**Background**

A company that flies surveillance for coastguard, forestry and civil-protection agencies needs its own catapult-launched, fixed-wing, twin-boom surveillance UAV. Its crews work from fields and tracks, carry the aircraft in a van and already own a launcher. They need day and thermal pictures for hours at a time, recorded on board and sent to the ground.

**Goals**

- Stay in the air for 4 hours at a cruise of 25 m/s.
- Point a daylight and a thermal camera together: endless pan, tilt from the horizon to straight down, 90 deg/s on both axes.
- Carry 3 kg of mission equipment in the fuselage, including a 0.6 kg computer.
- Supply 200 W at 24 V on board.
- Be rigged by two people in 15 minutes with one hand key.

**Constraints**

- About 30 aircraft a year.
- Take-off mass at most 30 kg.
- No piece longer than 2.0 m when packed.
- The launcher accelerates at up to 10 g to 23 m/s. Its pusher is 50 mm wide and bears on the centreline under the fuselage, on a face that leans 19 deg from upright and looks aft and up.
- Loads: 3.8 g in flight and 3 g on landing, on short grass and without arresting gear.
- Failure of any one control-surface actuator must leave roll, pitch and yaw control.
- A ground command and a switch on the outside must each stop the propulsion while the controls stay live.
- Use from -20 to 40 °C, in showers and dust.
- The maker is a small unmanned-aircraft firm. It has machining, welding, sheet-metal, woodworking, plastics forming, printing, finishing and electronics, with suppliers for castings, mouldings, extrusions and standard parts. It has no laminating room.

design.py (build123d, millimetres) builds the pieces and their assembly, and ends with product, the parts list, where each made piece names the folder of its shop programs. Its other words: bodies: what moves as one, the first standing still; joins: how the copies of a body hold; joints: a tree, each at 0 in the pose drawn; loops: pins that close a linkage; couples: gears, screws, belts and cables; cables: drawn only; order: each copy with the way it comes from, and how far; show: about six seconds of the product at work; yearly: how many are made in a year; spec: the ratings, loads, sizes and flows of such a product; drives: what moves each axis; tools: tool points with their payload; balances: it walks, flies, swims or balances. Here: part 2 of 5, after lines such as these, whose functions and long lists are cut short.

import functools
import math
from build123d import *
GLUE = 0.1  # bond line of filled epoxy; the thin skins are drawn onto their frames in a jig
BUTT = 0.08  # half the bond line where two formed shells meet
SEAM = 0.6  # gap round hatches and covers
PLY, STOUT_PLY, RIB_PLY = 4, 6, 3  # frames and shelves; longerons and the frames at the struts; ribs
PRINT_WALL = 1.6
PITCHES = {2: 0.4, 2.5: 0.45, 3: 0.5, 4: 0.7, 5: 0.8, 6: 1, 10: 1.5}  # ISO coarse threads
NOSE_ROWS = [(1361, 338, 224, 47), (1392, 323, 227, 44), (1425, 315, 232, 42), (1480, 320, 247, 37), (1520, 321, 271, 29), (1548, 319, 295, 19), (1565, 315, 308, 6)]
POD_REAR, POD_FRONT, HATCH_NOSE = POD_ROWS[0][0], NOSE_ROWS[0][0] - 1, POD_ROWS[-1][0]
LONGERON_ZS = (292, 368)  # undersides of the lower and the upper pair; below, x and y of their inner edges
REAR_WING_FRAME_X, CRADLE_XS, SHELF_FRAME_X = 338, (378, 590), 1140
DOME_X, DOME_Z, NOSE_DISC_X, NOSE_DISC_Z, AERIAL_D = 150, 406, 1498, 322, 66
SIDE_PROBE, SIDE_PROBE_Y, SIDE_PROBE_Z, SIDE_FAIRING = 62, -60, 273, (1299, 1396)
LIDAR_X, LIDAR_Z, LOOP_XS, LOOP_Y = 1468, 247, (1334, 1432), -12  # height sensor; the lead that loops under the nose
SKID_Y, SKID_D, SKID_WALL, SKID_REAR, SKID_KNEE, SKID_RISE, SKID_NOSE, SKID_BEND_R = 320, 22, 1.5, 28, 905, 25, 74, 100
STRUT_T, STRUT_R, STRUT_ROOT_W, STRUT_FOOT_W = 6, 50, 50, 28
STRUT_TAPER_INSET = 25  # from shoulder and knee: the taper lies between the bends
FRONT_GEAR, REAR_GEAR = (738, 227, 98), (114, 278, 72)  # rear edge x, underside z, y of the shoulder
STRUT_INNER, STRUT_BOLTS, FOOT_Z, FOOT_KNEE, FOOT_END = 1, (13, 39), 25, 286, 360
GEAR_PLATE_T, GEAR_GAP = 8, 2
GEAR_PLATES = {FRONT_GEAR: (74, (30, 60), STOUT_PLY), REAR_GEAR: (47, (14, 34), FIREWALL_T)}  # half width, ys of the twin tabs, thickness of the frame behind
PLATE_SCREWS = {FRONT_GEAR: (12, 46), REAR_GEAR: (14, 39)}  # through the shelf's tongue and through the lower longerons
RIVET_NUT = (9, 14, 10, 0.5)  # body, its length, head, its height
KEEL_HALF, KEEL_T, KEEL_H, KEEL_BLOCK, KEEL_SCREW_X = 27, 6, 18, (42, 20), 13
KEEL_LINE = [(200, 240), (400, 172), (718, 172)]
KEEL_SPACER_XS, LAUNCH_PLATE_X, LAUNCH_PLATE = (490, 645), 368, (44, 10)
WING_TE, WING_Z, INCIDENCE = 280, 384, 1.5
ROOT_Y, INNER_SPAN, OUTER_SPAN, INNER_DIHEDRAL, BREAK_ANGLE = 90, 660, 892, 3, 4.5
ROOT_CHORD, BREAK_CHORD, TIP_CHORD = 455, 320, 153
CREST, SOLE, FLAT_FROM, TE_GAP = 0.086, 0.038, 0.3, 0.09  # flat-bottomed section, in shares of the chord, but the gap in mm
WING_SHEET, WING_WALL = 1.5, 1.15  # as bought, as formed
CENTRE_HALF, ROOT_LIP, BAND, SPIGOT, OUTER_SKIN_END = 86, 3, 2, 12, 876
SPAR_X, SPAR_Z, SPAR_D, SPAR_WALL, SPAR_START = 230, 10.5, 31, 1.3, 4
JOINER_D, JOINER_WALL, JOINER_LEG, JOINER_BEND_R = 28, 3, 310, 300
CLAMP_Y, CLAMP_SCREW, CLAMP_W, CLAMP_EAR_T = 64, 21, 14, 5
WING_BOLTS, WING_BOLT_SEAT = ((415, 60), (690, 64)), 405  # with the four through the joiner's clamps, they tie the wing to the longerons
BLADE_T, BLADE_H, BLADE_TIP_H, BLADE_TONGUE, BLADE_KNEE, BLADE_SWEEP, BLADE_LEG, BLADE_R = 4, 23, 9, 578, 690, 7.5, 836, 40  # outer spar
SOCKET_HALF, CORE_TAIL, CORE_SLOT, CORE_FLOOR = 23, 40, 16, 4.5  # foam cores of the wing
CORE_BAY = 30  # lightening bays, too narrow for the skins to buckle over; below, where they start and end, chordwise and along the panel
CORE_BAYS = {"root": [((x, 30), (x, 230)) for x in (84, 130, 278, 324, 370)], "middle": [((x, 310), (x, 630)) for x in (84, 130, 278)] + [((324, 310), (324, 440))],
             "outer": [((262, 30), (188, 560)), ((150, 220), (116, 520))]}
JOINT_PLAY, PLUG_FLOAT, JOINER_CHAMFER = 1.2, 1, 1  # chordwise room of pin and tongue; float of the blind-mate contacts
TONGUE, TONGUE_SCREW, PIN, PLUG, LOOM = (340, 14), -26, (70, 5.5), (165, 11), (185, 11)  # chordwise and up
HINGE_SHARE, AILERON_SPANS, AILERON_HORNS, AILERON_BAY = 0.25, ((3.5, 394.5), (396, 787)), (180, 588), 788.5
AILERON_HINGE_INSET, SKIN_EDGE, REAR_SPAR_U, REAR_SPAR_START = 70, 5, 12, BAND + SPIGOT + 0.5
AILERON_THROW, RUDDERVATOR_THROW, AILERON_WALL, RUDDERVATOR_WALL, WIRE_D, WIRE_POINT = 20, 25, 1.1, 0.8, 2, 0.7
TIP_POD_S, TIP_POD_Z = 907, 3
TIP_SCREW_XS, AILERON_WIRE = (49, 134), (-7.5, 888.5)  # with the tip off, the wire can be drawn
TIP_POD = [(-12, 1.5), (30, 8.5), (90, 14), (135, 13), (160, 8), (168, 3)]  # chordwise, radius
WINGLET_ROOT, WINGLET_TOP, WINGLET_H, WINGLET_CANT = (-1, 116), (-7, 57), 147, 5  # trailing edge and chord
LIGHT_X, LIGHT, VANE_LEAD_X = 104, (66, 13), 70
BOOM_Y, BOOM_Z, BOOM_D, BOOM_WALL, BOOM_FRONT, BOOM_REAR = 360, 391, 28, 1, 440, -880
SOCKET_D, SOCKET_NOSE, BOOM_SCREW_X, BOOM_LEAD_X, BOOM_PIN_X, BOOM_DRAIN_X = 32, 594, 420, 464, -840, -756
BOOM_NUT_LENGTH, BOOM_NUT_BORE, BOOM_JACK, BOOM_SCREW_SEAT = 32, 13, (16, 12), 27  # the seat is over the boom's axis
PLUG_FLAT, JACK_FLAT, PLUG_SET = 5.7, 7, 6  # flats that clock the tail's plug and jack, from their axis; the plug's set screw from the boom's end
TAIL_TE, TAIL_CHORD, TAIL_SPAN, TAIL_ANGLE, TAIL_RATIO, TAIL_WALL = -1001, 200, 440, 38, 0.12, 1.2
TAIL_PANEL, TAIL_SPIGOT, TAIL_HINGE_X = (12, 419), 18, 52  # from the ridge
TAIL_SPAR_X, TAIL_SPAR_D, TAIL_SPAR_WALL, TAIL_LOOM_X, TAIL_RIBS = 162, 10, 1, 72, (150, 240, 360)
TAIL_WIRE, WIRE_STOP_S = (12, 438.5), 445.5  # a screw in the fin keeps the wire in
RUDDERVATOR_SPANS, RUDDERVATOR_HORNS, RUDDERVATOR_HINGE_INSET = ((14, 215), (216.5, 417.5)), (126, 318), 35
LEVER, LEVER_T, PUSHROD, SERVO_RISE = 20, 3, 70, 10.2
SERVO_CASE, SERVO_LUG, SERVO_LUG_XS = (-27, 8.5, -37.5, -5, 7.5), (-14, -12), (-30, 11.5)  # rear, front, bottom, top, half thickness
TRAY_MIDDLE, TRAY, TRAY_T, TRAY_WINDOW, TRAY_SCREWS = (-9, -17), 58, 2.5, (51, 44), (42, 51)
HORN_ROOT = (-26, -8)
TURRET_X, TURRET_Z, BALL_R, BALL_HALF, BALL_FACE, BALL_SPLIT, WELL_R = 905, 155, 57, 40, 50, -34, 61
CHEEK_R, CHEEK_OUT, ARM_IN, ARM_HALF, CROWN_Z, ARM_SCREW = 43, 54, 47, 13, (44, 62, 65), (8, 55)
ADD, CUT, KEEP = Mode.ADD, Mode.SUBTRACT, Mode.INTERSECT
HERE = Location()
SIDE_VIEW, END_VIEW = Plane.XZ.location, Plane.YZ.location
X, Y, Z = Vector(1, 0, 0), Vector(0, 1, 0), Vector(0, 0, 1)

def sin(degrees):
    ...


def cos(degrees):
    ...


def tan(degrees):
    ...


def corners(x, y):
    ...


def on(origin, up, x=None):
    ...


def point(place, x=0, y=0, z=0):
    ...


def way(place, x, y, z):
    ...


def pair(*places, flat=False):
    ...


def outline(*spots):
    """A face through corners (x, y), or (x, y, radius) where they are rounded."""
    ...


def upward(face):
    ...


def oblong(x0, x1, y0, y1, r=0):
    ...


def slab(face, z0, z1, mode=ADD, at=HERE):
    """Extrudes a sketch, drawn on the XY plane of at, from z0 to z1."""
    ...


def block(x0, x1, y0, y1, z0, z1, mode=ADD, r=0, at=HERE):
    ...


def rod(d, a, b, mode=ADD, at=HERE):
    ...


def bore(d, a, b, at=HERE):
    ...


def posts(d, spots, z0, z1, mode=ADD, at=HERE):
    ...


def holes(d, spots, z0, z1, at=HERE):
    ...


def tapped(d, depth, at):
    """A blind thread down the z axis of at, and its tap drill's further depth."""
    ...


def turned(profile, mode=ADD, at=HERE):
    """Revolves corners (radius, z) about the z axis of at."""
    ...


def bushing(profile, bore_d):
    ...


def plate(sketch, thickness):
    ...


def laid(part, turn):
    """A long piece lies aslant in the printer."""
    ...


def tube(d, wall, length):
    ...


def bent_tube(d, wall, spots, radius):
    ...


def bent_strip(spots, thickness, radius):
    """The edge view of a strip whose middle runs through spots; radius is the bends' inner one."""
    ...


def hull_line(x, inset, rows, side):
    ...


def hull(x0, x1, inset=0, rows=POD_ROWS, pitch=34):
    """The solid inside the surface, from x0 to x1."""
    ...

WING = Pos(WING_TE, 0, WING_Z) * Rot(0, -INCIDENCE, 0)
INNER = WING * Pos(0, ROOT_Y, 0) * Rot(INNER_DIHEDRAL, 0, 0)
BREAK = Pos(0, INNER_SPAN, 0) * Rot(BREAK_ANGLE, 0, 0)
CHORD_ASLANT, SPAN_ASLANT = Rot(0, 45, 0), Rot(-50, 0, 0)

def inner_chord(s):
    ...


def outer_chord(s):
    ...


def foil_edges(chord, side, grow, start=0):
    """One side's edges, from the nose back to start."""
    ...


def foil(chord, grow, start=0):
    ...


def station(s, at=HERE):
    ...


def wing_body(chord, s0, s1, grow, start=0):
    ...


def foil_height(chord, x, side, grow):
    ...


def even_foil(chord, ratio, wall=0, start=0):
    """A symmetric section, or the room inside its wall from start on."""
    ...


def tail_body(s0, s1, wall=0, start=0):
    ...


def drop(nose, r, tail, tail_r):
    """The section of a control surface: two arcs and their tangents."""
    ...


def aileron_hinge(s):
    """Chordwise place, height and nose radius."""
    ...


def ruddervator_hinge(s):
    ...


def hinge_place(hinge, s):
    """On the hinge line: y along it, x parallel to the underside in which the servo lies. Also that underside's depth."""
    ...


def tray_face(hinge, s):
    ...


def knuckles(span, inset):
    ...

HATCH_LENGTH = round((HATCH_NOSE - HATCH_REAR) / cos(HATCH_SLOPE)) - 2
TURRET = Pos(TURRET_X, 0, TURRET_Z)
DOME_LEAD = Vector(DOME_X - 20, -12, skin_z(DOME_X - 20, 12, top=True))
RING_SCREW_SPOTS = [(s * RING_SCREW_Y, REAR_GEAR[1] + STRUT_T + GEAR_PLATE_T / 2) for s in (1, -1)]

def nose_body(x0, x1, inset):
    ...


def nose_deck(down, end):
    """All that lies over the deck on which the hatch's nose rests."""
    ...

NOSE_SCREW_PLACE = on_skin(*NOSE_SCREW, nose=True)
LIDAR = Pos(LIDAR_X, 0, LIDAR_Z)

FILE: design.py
@functools.cache
def make_nose_cap():
    with BuildPart() as room:
        add(nose_body(POD_FRONT - 2, 1550, PRINT_WALL))
        nose_deck(PRINT_WALL + 0.2, HATCH_LENGTH + SEAM + PRINT_WALL)
        bore(20, (0, 0, -20), (0, 0, 22), LIDAR)
        bore(40, (NOSE_DISC_X, 0, NOSE_DISC_Z - 6), (NOSE_DISC_X, 0, 340))
    with BuildPart() as cap:
        add(nose_body(NOSE_ROWS[0][0] - 0.5, NOSE_ROWS[-1][0], 0))
        nose_deck(0.2, HATCH_LENGTH + SEAM)
        rod(44, (NOSE_DISC_X, 0, NOSE_DISC_Z - 16), (NOSE_DISC_X, 0, NOSE_DISC_Z))  # seat of the front aerial
        add(room.part, mode=CUT)
        bore(8, (NOSE_DISC_X, 0, NOSE_DISC_Z - 10), (NOSE_DISC_X, 0, 340))
        turned([(0, -20), (8.1, -20), (8.1, 20), (4, 20), (4, 24), (0, 24)], CUT, LIDAR)
        bore(6, (LOOP_XS[1], LOOP_Y, 220), (LOOP_XS[1], LOOP_Y, 245))
        for place in pair(NOSE_SCREW_PLACE):
            turned([(0, -4), (1.7, -4), (1.7, -0.3), (3.3, -0.3), (3.3, 2), (0, 2)], CUT, place)
    return cap.part


@functools.cache
def make_dome():
    """Pedestal of the rear satellite aerial."""
    with BuildPart() as dome:
        for z, middle, length, width in ((365, 14, 70, 42), (DOME_Z, 4, 48, 36)):
            with BuildSketch(Plane.XY.offset(z)):
                with Locations((DOME_X + middle, 0)):
                    Ellipse(length, width)
        loft(ruled=True)
        with BuildSketch(Plane.XY.offset(360)):
            with Locations((DOME_X, 0)):
                Ellipse(38, 28)
        extrude(amount=DOME_Z - 362, mode=CUT)
        add(hull(POD_REAR, DOME_X + 100, -GLUE), mode=CUT)
        bore(8, (DOME_LEAD.X, DOME_LEAD.Y, 380), (DOME_LEAD.X, DOME_LEAD.Y, DOME_Z))
    return dome.part


@functools.cache
def make_probe_fairing():
    rear, front = SIDE_FAIRING
    with BuildPart() as fairing:
        for x, r in ((rear, 1.2), (front, 7.5)):
            with BuildSketch(Plane.YZ.offset(x)):
                with Locations((SIDE_PROBE_Y + 12, SIDE_PROBE_Z)):
                    SlotCenterToCenter(24, 2 * r)
        loft(ruled=True)
        add(hull(rear - 10, POD_FRONT + 0.2, -GLUE), mode=CUT)
        extrude(Face(Wire([hull_line(POD_FRONT, -0.6, NOSE_ROWS, s) for s in (1, -1)])), amount=60, dir=X, mode=CUT)  # the nose cap slides off past it
        bore(5.2, (front, SIDE_PROBE_Y, SIDE_PROBE_Z), (front - 40, SIDE_PROBE_Y, SIDE_PROBE_Z))
        block(1326, front - 39, SIDE_PROBE_Y - 1.6, -40, SIDE_PROBE_Z - 1.7, SIDE_PROBE_Z + 1.7, CUT)  # way of the hose
    return fairing.part


@functools.cache
def make_turret_collar():
    near = (TURRET_X - 80, TURRET_X + 80)
    with BuildPart() as flange:
        rod(2 * WELL_R + 18, (0, 0, 30), (0, 0, 90))
        add(TURRET.inverse() * hull(near[0] - 2, near[1] + 2, -GLUE), mode=CUT)
        rod(2 * (WELL_R + PRINT_WALL), (0, 0, 30), (0, 0, 70))
    with BuildPart() as collar:
        add(flange.part)
        add(TURRET.inverse() * hull(*near, -GLUE - PRINT_WALL), mode=KEEP)
        rod(2 * (WELL_R + PRINT_WALL) - 0.4, (0, 0, CROWN_Z[0] - 2), (0, 0, 68))  # skirt
        bore(2 * WELL_R, (0, 0, 20), (0, 0, 90))
    return collar.part


# ======================================================================== Skids, struts and launch keel

def gear_middle(gear):
    return Pos(gear[0] + STRUT_ROOT_W / 2, 0, gear[1])


def foot_place(gear):
    return Pos(gear[0] + STRUT_FOOT_W / 2, SKID_Y, SKID_D / 2)


RING_TAPS, RING_TAP_DEPTH = [on((0.1 - STRUT_ROOT_W / 2 - GEAR_GAP, y, 0), -X) for y, _ in RING_SCREW_SPOTS], 11


def gear_plate(gear):
    reach, (half, (inner, outer), behind), t = STRUT_ROOT_W / 2 + GEAR_GAP, GEAR_PLATES[gear], GEAR_PLATE_T / 2
    with BuildPart() as cross:
        block(3 - reach, reach - 3, -half, half, -t, t, r=12)
        block(0.1 - reach, reach - 0.1, -outer - 3, outer + 3, -t, t)
        for ys in ((inner, outer), (-outer, -inner)):
            block(-reach - behind, reach + STOUT_PLY, *ys, -t, t)
        holes(6, [(0, s * y) for y in STRUT_BOLTS for s in (1, -1)], -t, t)  # M6
        holes(5, corners(*PLATE_SCREWS[gear]), -t, t)  # M5
        for place in RING_TAPS if gear is REAR_GEAR else []:
            tapped(4, RING_TAP_DEPTH, place)
    return cross.part


@functools.cache
def make_front_gear_plate():
    return gear_plate(FRONT_GEAR)


@functools.cache
def make_rear_gear_plate():
    return gear_plate(REAR_GEAR)


def strut_line(gear):
    """The strut's middle, seen from ahead."""
    root, foot = gear[1] + STRUT_T / 2, FOOT_Z + STRUT_T / 2
    return [(STRUT_INNER, root), (gear[2], root), (FOOT_KNEE, foot), (FOOT_END, foot)]


def strut_taper(gear):
    """The leg's slope, and where its taper starts and ends, from the shoulder."""
    _, (y0, z0), (y1, z1), _ = strut_line(gear)
    return math.degrees(math.atan2(z0 - z1, y1 - y0)), STRUT_TAPER_INSET, math.hypot(y1 - y0, z1 - z0) - STRUT_TAPER_INSET


def strut_holes(gear):
    return [(STRUT_ROOT_W / 2, y, gear[1]) for y in STRUT_BOLTS] + [(STRUT_FOOT_W / 2, SKID_Y, FOOT_Z)]


def strut(gear):
    slope, start, end = strut_taper(gear)
    with BuildPart() as leg:
        slab(bent_strip(strut_line(gear), STRUT_T, STRUT_R), 0, STRUT_ROOT_W, at=END_VIEW)
        taper = outline((STRUT_ROOT_W, start), (STRUT_FOOT_W, end), (STRUT_FOOT_W, 500), (60, 500), (60, start))
        slab(taper, -20, 70, CUT, Pos(0, *strut_line(gear)[1]) * Rot(-slope, 0, 0))
        for x, y, z in strut_holes(gear):
            bore(6.6, (x, y, z - 1), (x, y, z + STRUT_T + 1))
    return leg.part


@functools.cache
def make_left_front_strut():
    return strut(FRONT_GEAR)


@functools.cache
def make_right_front_strut():
    return mirror(make_left_front_strut(), Plane.XZ)


@functools.cache
def make_left_rear_strut():
    return strut(REAR_GEAR)


@functools.cache
def make_right_rear_strut():
    return mirror(make_left_rear_strut(), Plane.XZ)


SKID = Pos(0, SKID_Y, SKID_D / 2)
SKID_LINE = [(SKID_REAR, 0, 0), (SKID_KNEE, 0, 0), (SKID_KNEE + SKID_NOSE * cos(SKID_RISE), 0, SKID_NOSE * sin(SKID_RISE))]
SKID_ENDS = [SKID * on(SKID_LINE[0], -X, Z), SKID * on(SKID_LINE[2], (cos(SKID_RISE), 0, sin(SKID_RISE)), Y)]
SADDLE, SADDLE_HOLE = (24, 16), RIVET_NUT[2] + 0.5


@functools.cache
def make_skid():
    with BuildPart() as skid:
        add(bent_tube(SKID_D, SKID_WALL, SKID_LINE, SKID_BEND_R))
        holes(RIVET_NUT[0], [(foot_place(g).position.X, 0) for g in (FRONT_GEAR, REAR_GEAR)], 0, SKID_D)
    return skid.part


def saddle_outline():
    with BuildSketch() as section:
        add(oblong(-SADDLE[1] / 2, SADDLE[1] / 2, 8, FOOT_Z - SKID_D / 2))
        Circle(SKID_D / 2, mode=CUT)
    return section.sketch


@functools.cache
def make_skid_saddle():
    with BuildPart() as saddle:
        slab(saddle_outline(), -SADDLE[0] / 2, SADDLE[0] / 2)
        bore(SADDLE_HOLE, (0, 0, 0), (0, 20, 0))
    return saddle.part


@functools.cache
def make_skid_plug():
    with BuildPart() as plug:
        turned([(0, -12), (8.7, -12), (SKID_D / 2 - SKID_WALL + 0.3, -10), (SKID_D / 2 - SKID_WALL + 0.3, 0), (SKID_D / 2, 0), (SKID_D / 2, 5, 4.5), (0, 5)])
    return plug.part


LAUNCH_SLOPE = math.degrees(math.atan2(KEEL_LINE[0][1] - KEEL_LINE[1][1], KEEL_LINE[1][0] - KEEL_LINE[0][0]))
LAUNCH = Pos(LAUNCH_PLATE_X, 0, KEEL_LINE[1][1] + (KEEL_LINE[1][0] - LAUNCH_PLATE_X) * tan(LAUNCH_SLOPE)) * Rot(0, LAUNCH_SLOPE, 0)
KEEL_BLOCKS = [gear_middle(g) * Pos(0, 0, -KEEL_BLOCK[1] / 2) for g in (FRONT_GEAR, REAR_GEAR)]
KEEL_SCREW_SPOTS = [point(p, s * KEEL_SCREW_X) for p in (*KEEL_BLOCKS, LAUNCH) for s in (1, -1)] + [Vector(x, 0, KEEL_LINE[1][1]) for x in KEEL_SPACER_XS]


@functools.cache
def make_keel_rail():
    (xa, za), (xb, zb), (xc, zc) = KEEL_LINE
    front, rear, half, h = KEEL_BLOCKS[0].position, KEEL_BLOCKS[1].position, KEEL_BLOCK[0] / 2 + 1, KEEL_H / 2
    with BuildSketch() as rail:
        add(outline((rear.X - half, rear.Z + h, 3), (rear.X - half, rear.Z - h - 4, 6), (rear.X + half - 10, rear.Z - h - 16, 20), (xa, za - h, 40), (xb - 2, zb - h, 80), (xc + 10, zc - h, 30),
                    (front.X + half, front.Z - 22, 12), (front.X + half, front.Z + h, 3), (front.X - half, front.Z + h, 3), (front.X - half, zc + h + 12, 8), (xc - 2, zc + h, 20),
                    (xb + 2, zb + h, 80), (xa, za + h, 40), (rear.X + half, rear.Z - 11, 6), (rear.X + half, rear.Z + h, 3)))
        with Locations(*[(p.X, p.Z) for p in KEEL_SCREW_SPOTS]):
            Circle(2.75, mode=CUT)
    return plate(rail.sketch, KEEL_T)


KEEL_TAP_DEPTH, KEEL_COUNTERBORE = 12, (11, 16)
KEEL_TAPS = [on((x, y, 0), (0, y, 0)) for x, y in corners(KEEL_SCREW_X, KEEL_HALF)]
KEEL_BOLTS = [(0, s * STRUT_BOLTS[0]) for s in (1, -1)]


def keel_bar(length, height):
    with BuildPart() as bar:
        block(-length / 2, length / 2, -KEEL_HALF, KEEL_HALF, -height / 2, height / 2, r=2)
        for place in KEEL_TAPS:
            tapped(5, KEEL_TAP_DEPTH, place)
    return bar.part


@functools.cache
def make_keel_block():
    low = -KEEL_BLOCK[1] / 2
    with BuildPart() as clamp:
        add(keel_bar(*KEEL_BLOCK))
        holes(6.6, KEEL_BOLTS, low, -low)
        holes(KEEL_COUNTERBORE[0], KEEL_BOLTS, low, low + KEEL_COUNTERBORE[1])
    return clamp.part


@functools.cache
def make_launch_plate():
    """The launcher's carriage pushes on its rear edge."""
    return keel_bar(*LAUNCH_PLATE)


PILLAR_D = 10


def pillar(length):
    """Tapped M5 from both ends."""
    with BuildPart() as spacer:
        Cylinder(PILLAR_D / 2, length)
        chamfer(spacer.edges().filter_by(GeomType.CIRCLE), 0.5)
        for side in (1, -1):
            tapped(5, KEEL_TAP_DEPTH, on((0, 0, side * length / 2), Z * side))
        if length < 3 * KEEL_TAP_DEPTH:
            Hole((5 - PITCHES[5]) / 2)
    return spacer.part


@functools.cache
def make_keel_spacer():
    return pillar(2 * KEEL_HALF)


# ======================================================================== Wing

ROOT = WING.inverse() * INNER
BOOM = Pos(0, BOOM_Y, BOOM_Z)
BOOM_IN_WING = INNER.inverse() * BOOM
JOINER_AXIS = point(WING, SPAR_X, 0, SPAR_Z)
CLAMP_SPOTS = [(JOINER_AXIS.X + x, y) for x, y in corners(CLAMP_SCREW, CLAMP_Y)]
PAD_SPOTS = [(x, s * y) for x, y in WING_BOLTS for s in (1, -1)]
SOCKET_S = point(BOOM_IN_WING, BOOM_FRONT).Y
TONGUE_SIZE, PLUG_SIZE = (28, 12), (34, 12)
JOINER_KNEE = ROOT_Y - SPAR_Z * tan(INNER_DIHEDRAL / 2)
JOINER_LINE = [(0, s * (JOINER_KNEE + k * JOINER_LEG * cos(INNER_DIHEDRAL)), k * JOINER_LEG * sin(INNER_DIHEDRAL)) for s, k in ((-1, 1), (-1, 0), (1, 0), (1, 1))]


def funnel(mouth, d, depth, at):
    """A lead-in down the z axis of at."""
    turned([(0, 0), (mouth / 2, 0), (d / 2, -depth), (0, -depth)], CUT, at)


def flared(face, lead, at):
    """The lead-in of a pocket of that section, down the z axis of at."""
    extrude(at * Pos(0, 0, -lead) * face, amount=lead, taper=-45, mode=CUT)


def slot(width, a, b):
    """The face that a cutter leaves from a to b."""
    with BuildSketch() as track:
        SlotCenterPoint((Vector(a) + Vector(b)) / 2, b, width)
    return upward(track.sketch.face())


def slotted(d):
    return slot(d, (-JOINT_PLAY, 0), (JOINT_PLAY, 0))


def spanwise(spot, size, s0, s1, mode, grow=0, at=HERE):
    """A bar of rounded section that runs along the span."""
    slab(Pos(*spot) * oblong(-size[0] / 2 - grow, size[0] / 2 + grow, -size[1] / 2 - grow, size[1] / 2 + grow, 2), -s1, -s0, mode, at * SIDE_VIEW)

@functools.cache
def make_centre_section():
    """The wing's stub on the pod; the halves plug into its ends. The joiner alone places a half along the chord."""
    def root(_):
        return ROOT_CHORD
    level, foot, r = WING.inverse(), LONGERON_ZS[1] + STOUT_PLY, JOINER_D / 2 + GLUE
    with BuildPart() as room:
        add(wing_body(root, 3 - CENTRE_HALF, CENTRE_HALF - 3, WING_WALL - PRINT_WALL, 24))
        for side in (1, -1):
            y0, y1 = sorted((side * (CLAMP_Y - CLAMP_W / 2), side * (CLAMP_Y + CLAMP_W / 2)))
            block(SPAR_X - CLAMP_SCREW - 8, SPAR_X + CLAMP_SCREW + 8, y0, y1, -30, 60, CUT)
            block(TONGUE[0] - 18, TONGUE[0] + 18, *sorted((side * 48, side * 90)), 4, 60, CUT)
            block(PLUG[0] - 20, PLUG[0] + 20, *sorted((side * 73, side * 90)), -30, 60, CUT)
            block(PIN[0] - 8, PIN[0] + 8, *sorted((side * 62, side * 90)), -30, 60, CUT)
        holes(CLAMP_W, PAD_SPOTS, foot, 450, level)
        block(250, 440, -0.8, 0.8, -30, 60, CUT)
        for y in (CLAMP_Y, -CLAMP_Y):  # ribs lead the joiner's load to the bolts
            block(PIN[0], ROOT_CHORD, y - 1, y + 1, -30, 60, CUT)
            rod(16, (PLUG[0], y - 2, PLUG[1] - 2), (PLUG[0], y + 2, PLUG[1] - 2))
        for x in (u - WING_TE + PLY / 2 for u in CRADLE_XS):
            block(x - 1, x + 1, -CENTRE_HALF, CENTRE_HALF, -30, 60, CUT)
            for y in (-75, -28, 28, 75):  # powder escapes
                rod(8, (x - 2, y, 7 if x < SPAR_X else -3), (x + 2, y, 7 if x < SPAR_X else -3))
    with BuildPart() as stub:
        add(wing_body(root, -CENTRE_HALF, CENTRE_HALF, WING_WALL))
        add(room.part, mode=CUT)
        posts(CLAMP_W - 1, PAD_SPOTS, foot, foot + 12, at=level)
        posts(11, CLAMP_SPOTS, foot + CLAMP_EAR_T + 0.4, foot + 12, at=level)  # short of the clamps' ears, so that they squeeze
        holes(4.5, PAD_SPOTS + CLAMP_SPOTS, foot, WING_BOLT_SEAT, level)
        holes(9.6, PAD_SPOTS + CLAMP_SPOTS, WING_BOLT_SEAT, 450, level)
        slab(outline((SPAR_X - r, -30), (SPAR_X + r, -30), (SPAR_X + r, SPAR_Z + r - GLUE, r), (SPAR_X - r, SPAR_Z + r - GLUE, r)), -100, 100, CUT, SIDE_VIEW)
        block(120, SPAR_X, -44, 44, -30, 0, CUT, 8)  # way of the wing looms
        for side, end in zip((1, -1), pair(ROOT)):
            mouth, pocket = CENTRE_HALF - ROOT_Y, oblong(-TONGUE_SIZE[0] / 2 - JOINT_PLAY, TONGUE_SIZE[0] / 2 + JOINT_PLAY, -TONGUE_SIZE[1] / 2 - 0.25, TONGUE_SIZE[1] / 2 + 0.25, 2)
            for face, (x, z), depth in ((pocket, (TONGUE[0], TONGUE[1] - 0.25), 38), (slotted(6.3), PIN, 24)):
                place = end * on((x, 0, z), Y * side, X)
                slab(face, -depth, 0, CUT, place)
                flared(face, 1.2, place * Pos(0, 0, mouth + z * tan(INNER_DIHEDRAL) + 0.5))
            spanwise(PLUG, PLUG_SIZE, *sorted((-side * 24, 0)), CUT, 0.1, end)
            for width, z0, z1 in ((5.5, 0, 12), (11, 12, 30)):
                slab(slotted(width), z0, z1, CUT, end * Pos(TONGUE[0], side * TONGUE_SCREW, TONGUE[1] + TONGUE_SIZE[1] / 2))
    return laid(stub.part, CHORD_ASLANT)


@functools.cache
def make_joiner():
    with BuildPart() as joiner:
        add(bent_tube(JOINER_D, JOINER_WALL, JOINER_LINE, JOINER_BEND_R))
        chamfer([end.outer_wire().edge() for end in joiner.faces().filter_by(GeomType.PLANE)], JOINER_CHAMFER)
    return joiner.part


def clamp_outline():
    foot, reach = LONGERON_ZS[1] + STOUT_PLY - JOINER_AXIS.Z, CLAMP_SCREW + 6
    seat = foot + CLAMP_EAR_T
    with BuildSketch() as section:
        add(outline((-reach, seat), (-reach, foot, 1), (reach, foot, 1), (reach, seat), (11, seat, 3.5), (11, -9.5), (-11, -9.5), (-11, seat, 3.5)))
        Circle(JOINER_D / 2, mode=CUT)
    return section.sketch


@functools.cache
def make_joiner_clamp():
    with BuildPart() as clamp:
        slab(clamp_outline(), -CLAMP_W / 2, CLAMP_W / 2)
        for side in (1, -1):
            bore(4.5, (side * CLAMP_SCREW, 0, 0), (side * CLAMP_SCREW, -40, 0))
    return clamp.part


def skin(chord, s0, s1, side):
    wires = []
    for s in (s0, s1):
        outer, inner = foil_edges(chord(s), side, WING_WALL), foil_edges(chord(s), side, 0)
        wires.append(station(s) * Wire([*outer, Edge.make_line(outer[-1] @ 1, inner[-1] @ 1), *inner[::-1], Edge.make_line(inner[0] @ 0, outer[0] @ 0)]))
    return Solid.make_loft(wires, ruled=True)


def boom_slot(side, grow=0.3):
    """Where the boom's socket comes through a skin, in plan."""
    half, s = SOCKET_D / 2 + grow, SOCKET_S
    end = 50 if side > 0 else point(BOOM_IN_WING, SOCKET_NOSE).X + 0.6 + grow
    return outline((-12, s - half), (end, s - half, half - 2), (end, s + half, half - 2), (-12, s + half))


def aileron_bay():
    def edge(s):
        return aileron_hinge(s)[0] + SKIN_EDGE, s
    return outline((-12, -12), edge(-12), (*edge(AILERON_BAY), 2.2), (-12, AILERON_BAY))


def tray_opening(s):
    half = TRAY / 2 + 0.5
    return outline(*[(p.X, p.Y, 4) for p in (point(tray_face(aileron_hinge, s), x, y) for x, y in corners(half, half))])


def boom_screw_place():
    return BOOM * Pos(BOOM_SCREW_X, 0, 0)


def skin_openings(panel, side):
    if panel == "outer":
        return [aileron_bay(), *(tray_opening(s) for s in AILERON_HORNS if side < 0)]
    over = point(BOOM_IN_WING, BOOM_SCREW_X, 0, 38)
    return [boom_slot(side), *([Pos(over.X, over.Y) * Face(Wire.make_circle(5.5))] if side > 0 else [])]


def under_outer_panel(x, s):
    """A place on the bottom skin, with its z pointing out."""
    here, ahead = (Vector(u, s, foil_height(outer_chord(s), u, -1, WING_WALL)) for u in (x, x + 1))
    return on(here, Y.cross(ahead - here))


TIP_SCREWS = [under_outer_panel(x, OUTER_SKIN_END - SPIGOT / 2) for x in TIP_SCREW_XS]


def skin_holes(panel, side):
    return TIP_SCREWS if panel == "outer" and side < 0 else []


PANELS = {"inner": (inner_chord, BAND, INNER_SPAN - BAND), "outer": (outer_chord, BAND, OUTER_SKIN_END)}


def wing_skin(panel, side):
    with BuildPart() as shell:
        add(skin(*PANELS[panel], side))
        block(-10, ROOT_CHORD + 10, -10, OUTER_SPAN, -BUTT, BUTT, CUT)
        for opening in skin_openings(panel, side):
            slab(opening, -30, 60, CUT)
        for place in skin_holes(panel, side):
            bore(2.5, (0, 0, 1), (0, 0, -3), place)
    return shell.part


@functools.cache
def make_left_inner_top_skin():
    return wing_skin("inner", 1)


@functools.cache
def make_left_inner_bottom_skin():
    return wing_skin("inner", -1)


@functools.cache
def make_left_outer_top_skin():
    return wing_skin("outer", 1)


@functools.cache
def make_left_outer_bottom_skin():
    return wing_skin("outer", -1)


@functools.cache
def make_right_inner_top_skin():
    return mirror(make_left_inner_top_skin(), Plane.XZ)


@functools.cache
def make_right_inner_bottom_skin():
    return mirror(make_left_inner_bottom_skin(), Plane.XZ)


@functools.cache
def make_right_outer_top_skin():
    return mirror(make_left_outer_top_skin(), Plane.XZ)


@functools.cache
def make_right_outer_bottom_skin():
    return mirror(make_left_outer_bottom_skin(), Plane.XZ)


@functools.cache
def make_inner_spar():
    return tube(SPAR_D, SPAR_WALL, INNER_SPAN - BAND - SPIGOT - SPAR_START)


BLADE_LINE = [(SPAR_X, BLADE_TONGUE), (SPAR_X, BLADE_KNEE), (SPAR_X - BLADE_LEG * sin(BLADE_SWEEP), BLADE_KNEE + BLADE_LEG * cos(BLADE_SWEEP))]
BLADE_TIP_Z = 5  # over the outer panel's chord


def blade_side():
    """The outer spar's corners seen from ahead: along the inner panel, and up."""
    tip = point(BREAK, 0, 870, BLADE_TIP_Z)
    return [(BLADE_TONGUE, SPAR_Z - BLADE_H / 2), (INNER_SPAN, SPAR_Z - BLADE_H / 2), (tip.Y, tip.Z - BLADE_TIP_H / 2), (tip.Y, tip.Z + BLADE_TIP_H / 2),
            (INNER_SPAN + BAND + SPIGOT + 4, SPAR_Z + BLADE_H / 2), (BLADE_TONGUE, SPAR_Z + BLADE_H / 2)]


def blade_at(s):
    """Where the outer spar crosses the outer panel at s: chordwise, bottom and top."""
    _, low0, low1, high1, high0, _ = (point(BREAK.inverse(), 0, y, z) for y, z in blade_side())
    low, high = (a.Z + (b.Z - a.Z) * (s - a.Y) / (b.Y - a.Y) for a, b in ((low0, low1), (high0, high1)))
    return SPAR_X - (point(BREAK, 0, s, (low + high) / 2).Y - BLADE_KNEE) * tan(BLADE_SWEEP), low, high


@functools.cache
def make_left_outer_spar():
    with BuildPart() as blade:
        slab(bent_strip(BLADE_LINE, BLADE_T, BLADE_R), -20, 120)
        slab(outline(*blade_side()), 0, 300, KEEP, END_VIEW)
    return blade.part


@functools.cache
def make_right_outer_spar():
    return mirror(make_left_outer_spar(), Plane.XZ)


def lightening(chord, x0, x1, rim=4.5):
    """A window in a rib between two chordwise places."""
    spots = [(x, foil_height(chord, x, side, -rim)) for x, side in ((x0, -1), (x1, -1), (x1, 1), ((x0 + x1) / 2, 1), (x0, 1))]
    return outline(*[(*p, 2) for p in spots])


def rear_spar_x(s):
    return point(hinge_place(aileron_hinge, s)[0], REAR_SPAR_U + RIB_PLY).X


def outer_loom(s):
    x, low, high = blade_at(s)
    return Vector(x - 10, s, (low + high) / 2 + 1.5)


END_RIB = AILERON_BAY + RIB_PLY / 2


@functools.cache
def make_end_rib():
    x, low, high = blade_at(AILERON_BAY)
    with BuildSketch() as rib:
        add(upward(Face(foil(outer_chord(AILERON_BAY + RIB_PLY), -GLUE, 14))))
        add(oblong(x - BLADE_T / 2 - 0.55, x + BLADE_T / 2 + 0.15, low - 0.1, high + 0.1), mode=CUT)
        for d, spot in ((6, (outer_loom(END_RIB).X, outer_loom(END_RIB).Z)), (WIRE_D + 1.5, aileron_hinge(END_RIB)[:2])):
            with Locations(spot):
                Circle(d / 2, mode=CUT)
    return plate(rib.sketch, RIB_PLY)


# The cores are rigid polystyrene foam, bonded to both skins all over. Each is drawn on its flat underside
SOLE_PLANE = Pos(0, 0, GLUE - TE_GAP) * Rot(0, math.degrees(math.atan(SOLE)), 0)
SPAR_IN_CORE = point(SOLE_PLANE.inverse(), SPAR_X, 0, SPAR_Z)
SPAR_BED = (SPAR_D / 2 + GLUE, 16, 4)  # radius; half width of the opening over it, and how far that reaches under the spar's axis
CORES = {"root": (inner_chord, BAND + SPIGOT + GLUE, round(SOCKET_S - SOCKET_HALF - GLUE, 1)), "middle": (inner_chord, round(SOCKET_S + SOCKET_HALF + GLUE, 1), INNER_SPAN - BAND - SPIGOT - GLUE),
         "outer": (outer_chord, BAND + SPIGOT + GLUE, AILERON_BAY - GLUE)}


def on_sole(p):
    return tuple(point(SOLE_PLANE.inverse(), *p))[:2]


def core_slots(kind):
    """The middle lines of the channels for the looms and the outer spar."""
    _, s0, s1 = CORES[kind]
    if kind != "outer":
        return [((PLUG[0] if kind == "root" else LOOM[0], s0 - CORE_SLOT), (LOOM[0], s1 + CORE_SLOT))]

    def behind_spar(s):
        x, low, _ = blade_at(s)
        return on_sole((x + (BLADE_T / 2 + GLUE - CORE_SLOT / 2) / cos(BLADE_SWEEP), s, low))
    trays = [on_sole(point(tray_face(aileron_hinge, s), TRAY / 2 - 4, -TRAY / 2)) for s in AILERON_HORNS]
    return [(behind_spar(s0 - CORE_SLOT), behind_spar(s1 + CORE_SLOT)), ((SPAR_X - 22, 0), behind_spar(70)), *((behind_spar(s - 30), (x, s)) for x, s in trays)]


def core_windows(kind):
    """The bays, and the windows round the servo frames."""
    half, r = TRAY / 2 + CORE_SLOT / 2, CORE_SLOT / 2 + 0.5
    bays = [[(x + side * CORE_BAY / 2, s) for side, (x, s) in ((-1, a), (1, a), (1, b), (-1, b))] for a, b in CORE_BAYS[kind]]
    servos = [[on_sole(point(tray_face(aileron_hinge, s), x, y)) for x, y in corners(half, half)] for s in AILERON_HORNS if kind == "outer"]
    return [outline(*[(*spot, r) for spot in spots]) for spots in bays + servos]


def core_edge(kind):
    """The core's rear face in plan; the outer one's lies on the rear spar."""
    return [on_sole(point(hinge_place(aileron_hinge, s)[0], REAR_SPAR_U + RIB_PLY + GLUE)) if kind == "outer" else (CORE_TAIL, s) for s in (-30, OUTER_SPAN)]


def core(kind):
    (x0, s0), (x1, s1) = core_edge(kind)
    with BuildPart() as foam:
        add(SOLE_PLANE.inverse() * wing_body(*CORES[kind], -GLUE, 14))
        slab(outline((x0, s0), (x1, s1), (-10, s1), (-10, s0)), -10, 70, CUT)
        for a, b in core_slots(kind):
            slab(slot(CORE_SLOT, a, b), CORE_FLOOR, 70, CUT)
        for window in core_windows(kind):
            slab(window, -10, 70, CUT)
        if kind != "outer":
            (x, _, z), (r, half, under) = SPAR_IN_CORE, SPAR_BED
            bore(2 * r, (x, s0, z), (x, s1, z))
            block(x - half, x + half, s0, s1, z - under, 70, CUT)
    return foam.part


@functools.cache
def make_left_root_core():
    return core("root")


@functools.cache
def make_left_middle_core():
    return core("middle")


@functools.cache
def make_left_outer_core():
    return core("outer")


@functools.cache
def make_right_root_core():
    return mirror(make_left_root_core(), Plane.XZ)


@functools.cache
def make_right_middle_core():
    return mirror(make_left_middle_core(), Plane.XZ)


@functools.cache
def make_right_outer_core():
    return mirror(make_left_outer_core(), Plane.XZ)


AILERON_KNUCKLES = [s for span in AILERON_SPANS for s in knuckles(span, AILERON_HINGE_INSET)]
REAR_SPAR = hinge_place(aileron_hinge, 0)[0] * Pos(REAR_SPAR_U + RIB_PLY / 2, 0, 0) * END_VIEW


@functools.cache
def make_rear_spar():
    def corner(s, side):
        x = rear_spar_x(s) - RIB_PLY
        p = point(REAR_SPAR.inverse(), x, s, foil_height(outer_chord(s), x, side, -GLUE))
        return p.X, p.Y
    with BuildSketch() as web:
        add(outline(corner(REAR_SPAR_START, -1), corner(AILERON_BAY - 0.3, -1), corner(AILERON_BAY - 0.3, 1), corner(REAR_SPAR_START, 1)))
        with Locations(*[((REAR_SPAR.inverse() * hinge_place(aileron_hinge, s)[0]).position.X, 0) for s in AILERON_KNUCKLES]):
            Circle(1.6, mode=CUT)
    return plate(web.sketch, RIB_PLY)


@functools.cache
def make_left_root_rib():
    """Its rim stands proud of the wing as the root fairing."""
    inside = BAND + SPIGOT
    with BuildPart() as rib:
        add(wing_body(inner_chord, -6, BAND - 0.1, WING_WALL + ROOT_LIP))
        block(-20, 500, 0, CENTRE_HALF + 0.1, -40, 80, CUT, at=ROOT.inverse())
        add(wing_body(inner_chord, 0, inside, -GLUE, 16))
        for x0, x1 in ((PIN[0] + 16, PLUG[0] - 24), (SPAR_X + 22, TONGUE[0] - 20), (TONGUE[0] + 20, ROOT_CHORD - 26)):
            slab(lightening(inner_chord(inside), x0, x1, 2.5), -inside - 1, 8, CUT, SIDE_VIEW)
        spanwise(TONGUE, TONGUE_SIZE, -36, 0, ADD)
        bore(6, (TONGUE[0], TONGUE_SCREW, 0), (TONGUE[0], TONGUE_SCREW, 30))
        bore(SPAR_D + 0.2, (SPAR_X, SPAR_START, SPAR_Z), (SPAR_X, 20, SPAR_Z))
        bore(JOINER_D + 1.2, (SPAR_X, -8, SPAR_Z), (SPAR_X, 20, SPAR_Z))
        funnel(JOINER_D + 6, JOINER_D + 1.2, 3.5, on((SPAR_X, CENTRE_HALF - ROOT_Y - 1.2, SPAR_Z), -Y))
        bore(6.1, (PIN[0], -8, PIN[1]), (PIN[0], 20, PIN[1]))
        spanwise(PLUG, PLUG_SIZE, -8, 20, CUT, 0.1)
    return laid(rib.part, CHORD_ASLANT)


@functools.cache
def make_right_root_rib():
    return mirror(make_left_root_rib(), Plane.XZ)


@functools.cache
def make_left_boom_socket():
    """A deep rib round the spar; the socket shows under the wing as a round-nosed fairing."""
    s, r, axis = SOCKET_S, SOCKET_D / 2, BOOM_IN_WING * on((0, 0, 0), X)
    seat, jack = BOOM_D / 2 + 0.15, BOOM_JACK[0] / 2
    with BuildPart() as filler:
        add(wing_body(inner_chord, s - 24, s + 24, WING_WALL))
        slab(boom_slot(1, 0), -30, 60, KEEP)
    with BuildPart() as socket:
        add(wing_body(inner_chord, s - SOCKET_HALF, s + SOCKET_HALF, -GLUE, 14))
        block(335, 500, s - 30, s + 30, -30, 60, CUT)
        for x0, x1 in ((72, BOOM_SCREW_X - WING_TE - 12), (BOOM_SCREW_X - WING_TE + 12, SPAR_X - 19), (SPAR_X + 19, 330)):
            for y0, y1 in ((s - 24, s - 1.2), (s + 1.2, s + 24)):
                slab(lightening(inner_chord(s + 24), x0, x1, 2), -y1, -y0, CUT, SIDE_VIEW)
        add(filler.part)
        turned([(0, WING_TE + 1), (r, WING_TE + 1), (r, SOCKET_NOSE, r - 0.5), (0, SOCKET_NOSE)], at=axis)
        turned([(0, 270), (BOOM_D / 2 + 0.8, 270), (BOOM_D / 2 + 0.8, WING_TE + 1), (seat, WING_TE + 2), (seat, BOOM_FRONT + 0.5), (jack + 0.1, BOOM_FRONT + 0.5),
                (jack + 0.1, BOOM_FRONT + BOOM_JACK[1]), (jack - 1, BOOM_FRONT + BOOM_JACK[1]), (jack - 1, BOOM_LEAD_X + 4), (0, BOOM_LEAD_X + 4)], CUT, axis)
        slab(outline((BOOM_FRONT + 0.5, -JACK_FLAT - 1.2), (BOOM_FRONT + 2, -JACK_FLAT - 0.1), (BOOM_FRONT + BOOM_JACK[1], -JACK_FLAT - 0.1), (BOOM_FRONT + BOOM_JACK[1], -jack - 1),
                     (BOOM_FRONT + 0.5, -jack - 1)), -5, 5, at=BOOM_IN_WING * SIDE_VIEW)  # the jack's flat lies on it
        bore(24, (WING_TE + SPAR_X + 22, 0, 0), (SOCKET_NOSE - 14, 0, 0), BOOM_IN_WING)
        bore(6, (WING_TE + SPAR_X + 50, 6, 0), (WING_TE + SPAR_X + 50, 6, 22), BOOM_IN_WING)
        bore(SPAR_D + 0.2, (SPAR_X, s - 30, SPAR_Z), (SPAR_X, s + 30, SPAR_Z))
        bore(20, (LOOM[0], s - 30, LOOM[1] + 2), (LOOM[0], s + 30, LOOM[1] + 2))
        bore(16, (BOOM_LEAD_X, 0, 0), (BOOM_LEAD_X, 0, 24), BOOM_IN_WING)
        turned([(0, 0), (2.75, 0), (2.75, BOOM_SCREW_SEAT), (5, BOOM_SCREW_SEAT), (5, 50), (0, 50)], CUT, INNER.inverse() * boom_screw_place())
    return socket.part


@functools.cache
def make_right_boom_socket():
    return mirror(make_left_boom_socket(), Plane.XZ)


@functools.cache
def make_left_break_rib():
    """Joins the panels at the dihedral break: a plug in the inner spar, with a slot for the outer one."""
    reach, mitre = BAND + SPIGOT, Pos(0, INNER_SPAN, 0) * Rot(BREAK_ANGLE / 2, 0, 0)

    def sections(s, grow, start):
        return [station(INNER_SPAN - s) * foil(inner_chord(INNER_SPAN - s), grow, start), station(0, mitre) * foil(BREAK_CHORD, grow, start), station(s, BREAK) * foil(outer_chord(s), grow, start)]
    with BuildPart() as rib:
        add(Solid.make_loft(sections(reach, -GLUE, 16), ruled=True))
        add(Solid.make_loft(sections(BAND - 0.1, WING_WALL, 0)[::2], ruled=True))
        block(-10, rear_spar_x(0) - RIB_PLY, BAND, 30, -30, 60, CUT, at=BREAK)
        r = SPAR_D / 2 - SPAR_WALL - 0.1
        turned([(0, BLADE_TONGUE), (r - 1, BLADE_TONGUE), (r, BLADE_TONGUE + 1), (r, INNER_SPAN - 4), (0, INNER_SPAN - 4)], at=on((SPAR_X, 0, SPAR_Z), Y))
        block(SPAR_X - BLADE_T / 2 - 0.1, SPAR_X + BLADE_T / 2 + 0.1, BLADE_TONGUE - 1, 700, SPAR_Z - BLADE_H / 2 - 0.1, SPAR_Z + BLADE_H / 2 + 0.1, CUT)
        for x0, x1 in ((104, SPAR_X - 20), (SPAR_X + 20, BREAK_CHORD - 22)):
            slab(lightening(outer_chord(reach), x0, x1, 3), -700, -620, CUT, SIDE_VIEW)
        bore(WIRE_D + 0.2, (0, -8, 0), (0, 10, 0), BREAK * hinge_place(aileron_hinge, 0)[0])
        funnel(6, WIRE_D + 0.2, 3, BREAK * hinge_place(aileron_hinge, 0)[0] * on((0, BAND + 0.2, 0), Y))
    return rib.part


@functools.cache
def make_right_break_rib():
    return mirror(make_left_break_rib(), Plane.XZ)


TIP_POD_PLACE = Pos(0, TIP_POD_S, TIP_POD_Z) * Rot(-INNER_DIHEDRAL - BREAK_ANGLE, 0, 0) * Rot(0, INCIDENCE, 0)
WINGLET = TIP_POD_PLACE * Rot(90 - WINGLET_CANT, 0, 0)
LIGHT_PLACE = TIP_POD_PLACE * on((LIGHT_X, 7, 0), Y, X)
WINGLET_VANE = WINGLET * on((WINGLET_TOP[0] - 4, WINGLET_H - 8, 0), -X, Y)


def spindle(rows, wall=0):
    """Half the long section of a round body."""
    curve = Edge.make_spline([(x, r - wall) for x, r in rows])
    return Face(Wire([curve, *Wire.make_polygon([curve @ 1, (rows[-1][0], 0), (rows[0][0], 0), curve @ 0], close=False).edges()]))


@functools.cache
def wing_tip():
    axis = Axis(TIP_POD_PLACE.position, way(TIP_POD_PLACE, 1, 0, 0))
    with BuildPart() as tip:
        revolve(TIP_POD_PLACE * spindle(TIP_POD), axis)
        add(wing_body(outer_chord, OUTER_SKIN_END + 0.1, TIP_POD_S, WING_WALL))
        add(wing_body(lambda _: outer_chord(OUTER_SKIN_END), OUTER_SKIN_END - SPIGOT, OUTER_SKIN_END + 2, -GLUE, 14))
        add(Solid.make_loft([station(s, WINGLET) * Pos(x, 0) * even_foil(chord, 0.07) for s, (x, chord) in ((0, WINGLET_ROOT), (WINGLET_H, WINGLET_TOP))], ruled=True))
        revolve(TIP_POD_PLACE * spindle(TIP_POD[1:-1], 1.8), axis, mode=CUT)
        slab(lightening(outer_chord(TIP_POD_S), 55, 128, 1.2), -TIP_POD_S + 4, -OUTER_SKIN_END + 20, CUT, SIDE_VIEW)
        slab(oblong(-LIGHT[0] / 2 - 0.1, LIGHT[0] / 2 + 0.1, -LIGHT[1] / 2 - 0.1, LIGHT[1] / 2 + 0.1, 6), 0, 20, CUT, LIGHT_PLACE)
        slab(oblong(-2.8, 1.3, -1.3, 1.3, 1), -AILERON_WIRE[1] - 0.5, -OUTER_SKIN_END + 20, CUT, hinge_place(aileron_hinge, 0)[0] * SIDE_VIEW)
        for place in TIP_SCREWS:
            bore(1.7, (0, 0, 0), (0, 0, -7.5), place)
    return tip.part


@functools.cache
def make_left_wing_tip():
    with BuildPart() as tip:
        add(wing_tip())
        turned([(0, -42), (5.5, -42, 5), (5.5, 0), (0, 0)], at=WINGLET_VANE)  # holder of the wind vane
        bore(6.2, (0, 0, 0), (0, 0, -12), WINGLET_VANE)
        bore(3, (0, 0, -11), (0, -8, -27), WINGLET_VANE)  # its lead
        bore(3, (VANE_LEAD_X, -7, 0), (VANE_LEAD_X, -7, 20), TIP_POD_PLACE)
    return tip.part


@functools.cache
def make_right_wing_tip():
    return mirror(wing_tip(), Plane.XZ)


# ======================================================================== Control surfaces and their linkages

def control_surface(hinge, span, horn, inset, edge_r, skin_wall):
    """Hollow, with solid bands at the knuckles and the horn. Funnels lead the hinge wire into each band"""
    def body(s0, s1, wall=0):
        wires = []
        for s in (s0, s1):
            x, z, r = hinge(s)
            nose, tail = Vector(x, z), Vector(edge_r, 0)
            share = max((wall + 0.5 - edge_r) / (r - edge_r), 0.02) if wall else 0
            wires.append(station(s) * drop(nose, r - wall, tail + (nose - tail) * share, edge_r + (r - edge_r) * share - wall))
        return Solid.make_loft(wires, ruled=True)
    bands = sorted([(s - 10, s + 10) for s in knuckles(span, inset)] + [(horn - 5, horn + 5), (span[0] - 1, span[0] + 1.2), (span[1] - 1.2, span[1] + 1)])
    with BuildPart() as flap:
        add(body(*span))
        for (_, s0), (s1, _) in zip(bands, bands[1:]):
            add(body(s0, s1, skin_wall), mode=CUT)
        line = hinge_place(hinge, span[0])[0]
        for _, s in bands[1:-1]:
            mouth = hinge_place(hinge, s)[0] * on((0, 4, 0), Y)
            posts(9, [(0, 0)], -5, 0, at=mouth)
            funnel(7.2, WIRE_D + 0.25, 4.5, mouth)
        bore(WIRE_D + 0.25, (0, -5, 0), (0, 500, 0), line)
        for s in span:
            bore(6, (0, -3, 0), (0, 3, 0), hinge_place(hinge, s)[0])
        for s0, s1 in ((span[0] - 2, horn - 8), (horn + 8, span[1] + 2)):  # powder escapes
            bore(4, *[(hinge(s)[0] - 8, s, hinge(s)[1] * 0.88) for s in (s0, s1)])
        for s in knuckles(span, inset):
            block(-3.8, 15, -4.5, 4.5, -15, 15, CUT, at=hinge_place(hinge, s)[0])
            funnel(4.2, WIRE_D + 0.25, 1.5, hinge_place(hinge, s)[0] * on((0, -4.5, 0), Y))
        block(HORN_ROOT[0] - 0.1, HORN_ROOT[1] + 0.1, -LEVER_T / 2 - 0.1, LEVER_T / 2 + 0.1, -15, 0, CUT, at=hinge_place(hinge, horn)[0])
    return flap.part


def aileron(k):
    return laid(control_surface(aileron_hinge, AILERON_SPANS[k], AILERON_HORNS[k], AILERON_HINGE_INSET, WING_WALL, AILERON_WALL), SPAN_ASLANT)


def ruddervator(k):
    return control_surface(ruddervator_hinge, RUDDERVATOR_SPANS[k], RUDDERVATOR_HORNS[k], RUDDERVATOR_HINGE_INSET, 0.6, RUDDERVATOR_WALL)


@functools.cache
def make_left_inner_aileron():
    return aileron(0)


@functools.cache
def make_left_outer_aileron():
    return aileron(1)


@functools.cache
def make_right_inner_aileron():
    return mirror(make_left_inner_aileron(), Plane.XZ)


@functools.cache
def make_right_outer_aileron():
    return mirror(make_left_outer_aileron(), Plane.XZ)


@functools.cache
def make_left_upper_ruddervator():
    return ruddervator(0)


@functools.cache
def make_left_lower_ruddervator():
    return ruddervator(1)


@functools.cache
def make_right_upper_ruddervator():
    return mirror(make_left_upper_ruddervator(), Plane.XZ)


@functools.cache
def make_right_lower_ruddervator():
    return mirror(make_left_lower_ruddervator(), Plane.XZ)


def knuckle(reach, at=HERE):
    rod(5.6, (0, -4, 0), (0, 4, 0), at=at)
    block(0, reach, -4, 4, -2, 2, at=at)
    for end in (Y, -Y):
        funnel(4, WIRE_D + 0.2, 1.5, at * on(end * 4, end))


@functools.cache
def make_aileron_hinge():
    with BuildPart() as hinge:
        knuckle(REAR_SPAR_U - 1)
        block(REAR_SPAR_U - 2, REAR_SPAR_U - 0.05, -9, 9, -3, 3)
        rod(3, (REAR_SPAR_U - 1, 0, 0), (REAR_SPAR_U + RIB_PLY, 0, 0))
        bore(WIRE_D + 0.2, (0, -5, 0), (0, 5, 0))
    return hinge.part


def hinge_wire(length):
    with BuildPart() as wire:
        rod(WIRE_D, (0, 0, 0), (0, length, 0))
        chamfer(wire.edges().filter_by(GeomType.CIRCLE), WIRE_POINT)
    return wire.part


@functools.cache
def make_aileron_wire():
    return hinge_wire(AILERON_WIRE[1] - AILERON_WIRE[0])


@functools.cache
def make_tail_wire():
    return hinge_wire(TAIL_WIRE[1] - TAIL_WIRE[0])


@functools.cache
def make_horn():
    aft, front = HORN_ROOT
    with BuildSketch() as horn:
        add(outline((aft, 0), (aft, -9, 1), (9.5, -LEVER - 9.5, 3.9), (front + 5, -9), (front, -9), (front, 0)))
        with Locations((0, -LEVER)):
            Circle(4)
            Circle(1.25, mode=CUT)  # M2.5
    return plate(horn.sketch, LEVER_T)


def servo_posts(z0, z1):
    """The servo's lugs are screwed against these."""
    for x0, x1 in ((SERVO_LUG_XS[0] - 3.6, SERVO_CASE[0] - 0.3), (SERVO_CASE[1] + 0.3, SERVO_LUG_XS[1] + 3.6)):
        block(x0, x1, SERVO_LUG[0] - 8.5, SERVO_LUG[0], z0, z1)
    for x in SERVO_LUG_XS:
        bore(1.7, (x, SERVO_LUG[0], 0), (x, SERVO_LUG[0] - 8.5, 0))


TRAY_SCREW_SPOTS = corners(TRAY_SCREWS[0] / 2, TRAY_SCREWS[1] / 2)


@functools.cache
def make_left_servo_tray():
    """A flush cover that carries the servo"""
    face = Pos(*TRAY_MIDDLE, -SERVO_RISE)
    with BuildPart() as tray:
        block(-TRAY / 2, TRAY / 2, -TRAY / 2, TRAY / 2, 0, TRAY_T, r=4, at=face)
        servo_posts(-SERVO_RISE + 1, 4)
        block(-11, 11, -LEVER_T / 2 - 1, LEVER_T / 2 + 1, -12, -6, CUT, 2)
        holes(2.4, TRAY_SCREW_SPOTS, -1, 3, face)
    return tray.part


@functools.cache
def make_right_servo_tray():
    return mirror(make_left_servo_tray(), Plane.XZ)


def tray_window(at=HERE):
    block(-TRAY_WINDOW[0] / 2, TRAY_WINDOW[0] / 2, -TRAY_WINDOW[1] / 2, TRAY_WINDOW[1] / 2, -1, TRAY_T + 8, CUT, 1, at)
    block(-TRAY / 2 - 0.4, TRAY / 2 + 0.4, -TRAY / 2 - 0.4, TRAY / 2 + 0.4, -3, TRAY_T, CUT, 4.4, at)
    holes(1.7, TRAY_SCREW_SPOTS, 0, TRAY_T + 8, at)


@functools.cache
def make_servo_frame():
    """Bonded inside the bottom skin"""
    with BuildPart() as ring:
        block(-TRAY / 2 - 4, TRAY / 2 + 4, -TRAY / 2 - 5, TRAY / 2 + 5, WING_WALL + 0.15, TRAY_T + 4.5, r=5)
        posts(6, TRAY_SCREW_SPOTS, TRAY_T, TRAY_T + 7.5)
        tray_window()
    return ring.part


# ======================================================================== Booms and tail

TAIL_ROOM_START = TAIL_HINGE_X + 8.5
RUDDERVATOR_KNUCKLES = [s for span in RUDDERVATOR_SPANS for s in knuckles(span, RUDDERVATOR_HINGE_INSET)]

# for the screw, the cross pin, and a drain that takes the camera's lead: place, diameter, depth
BOOM_HOLES = [(on(X * x + out * BOOM_D / 2, out), d, depth) for x, out, d, depth in ((BOOM_SCREW_X, Z, 5.5, 5), (BOOM_PIN_X, Y, 3.1, BOOM_D), (BOOM_DRAIN_X, -Z, 4, 5))]
TAIL_SPAR_SPAN = (TAIL_PANEL[0] - 8, TAIL_PANEL[1] + 2)


@functools.cache
def make_boom():
    with BuildPart() as boom:
        with BuildSketch(Plane.YZ.offset(BOOM_REAR)):
            Circle(BOOM_D / 2)
            Circle(BOOM_D / 2 - BOOM_WALL, mode=CUT)
        extrude(amount=BOOM_FRONT - BOOM_REAR)
        for place, d, depth in BOOM_HOLES:
            bore(d, (0, 0, 0), (0, 0, -depth), place)
    return boom.part


BOOM_NUT_R = BOOM_D / 2 - BOOM_WALL - 0.1
BOOM_NUT_PROFILE = [(BOOM_NUT_R - 1, -BOOM_NUT_LENGTH), (BOOM_NUT_R, 1 - BOOM_NUT_LENGTH), (BOOM_NUT_R, -0.5), (BOOM_NUT_R - 0.5, 0)]
BOOM_NUT_TAPS = {d: on((BOOM_NUT_R, 0, z), X) for d, z in ((5, BOOM_SCREW_X - BOOM_FRONT), (3, -PLUG_SET))}


@functools.cache
def make_boom_nut():
    """Bonded in the boom's front end: it takes the screw and carries the tail's plug"""
    with BuildPart() as nut:
        add(bushing(BOOM_NUT_PROFILE, BOOM_NUT_BORE))
        for d, place in BOOM_NUT_TAPS.items():
            bore(d, (0, 0, 1), (0, 0, -BOOM_NUT_R), place)  # M5, M3
    return nut.part


@functools.cache
def make_left_tail_panel():
    s0, s1 = TAIL_PANEL
    seats = [tray_face(ruddervator_hinge, s) for s in RUDDERVATOR_HORNS]
    with BuildPart() as room:
        add(tail_body(s0 - 1, s1 + 1, TAIL_WALL, TAIL_ROOM_START))
        for s in TAIL_RIBS:
            block(0, 210, s - 0.6, s + 0.6, -20, 20, CUT)
        for seat in seats:
            block(-TRAY / 2 - 2, TRAY / 2 + 2, -TRAY / 2 - 2, TRAY / 2 + 2, -5, TRAY_T + 4, CUT, 5, seat)
            holes(6, TRAY_SCREW_SPOTS, 0, TRAY_T + 7.5, seat)
    with BuildPart() as panel:
        add(tail_body(s0, s1))
        add(room.part, mode=CUT)
        block(-5, TAIL_HINGE_X + 3.5, 0, TAIL_SPAN, -20, 20, CUT)
        bore(2 * ruddervator_hinge(0)[2] + 1.4, (TAIL_HINGE_X, 0, 0), (TAIL_HINGE_X, TAIL_SPAN, 0))
        for s in RUDDERVATOR_KNUCKLES:
            knuckle(8, Pos(TAIL_HINGE_X, s, 0))
        bore(WIRE_D + 0.2, (TAIL_HINGE_X, 0, 0), (TAIL_HINGE_X, TAIL_SPAN, 0))
        for x, d in ((TAIL_SPAR_X, TAIL_SPAR_D + 0.2), (TAIL_LOOM_X, 9)):
            bore(d, (x, 0, 0), (x, TAIL_SPAN, 0))
        for seat in seats:
            tray_window(seat)
    return laid(panel.part, SPAN_ASLANT)


@functools.cache
def make_right_tail_panel():
    return mirror(make_left_tail_panel(), Plane.XZ)


@functools.cache
def make_tail_spar():
    return tube(TAIL_SPAR_D, TAIL_SPAR_WALL, TAIL_SPAR_SPAN[1] - TAIL_SPAR_SPAN[0])


def tail_joint(s0, s1, joint, out, hollow):
    """A stub of the tail from s0 to s1 with a spigot that enters the panel at joint, and the room inside both."""
    end = joint + out * TAIL_SPIGOT
    with BuildPart() as stub:
        add(tail_body(s0, s1))
        add(tail_body(*sorted((joint - out, end)), TAIL_WALL + GLUE, TAIL_ROOM_START + GLUE))
    with BuildPart() as room:
        add(tail_body(*sorted((end + out, joint - out * hollow)), TAIL_WALL + GLUE + 1.1, TAIL_ROOM_START + 1.5))
        block(TAIL_SPAR_X - 7, TAIL_SPAR_X + 7, -50, 500, -20, 20, CUT)
        rod(TAIL_SPAR_D + 0.2, (TAIL_SPAR_X, TAIL_SPAR_SPAN[0] - 0.5, 0), (TAIL_SPAR_X, TAIL_SPAR_SPAN[1] + 0.5, 0))
    return stub.part, room.part


FIN, WIRE_STOP = Pos(TAIL_TE, BOOM_Y, BOOM_Z), on((TAIL_HINGE_X, WIRE_STOP_S, 0), Y)
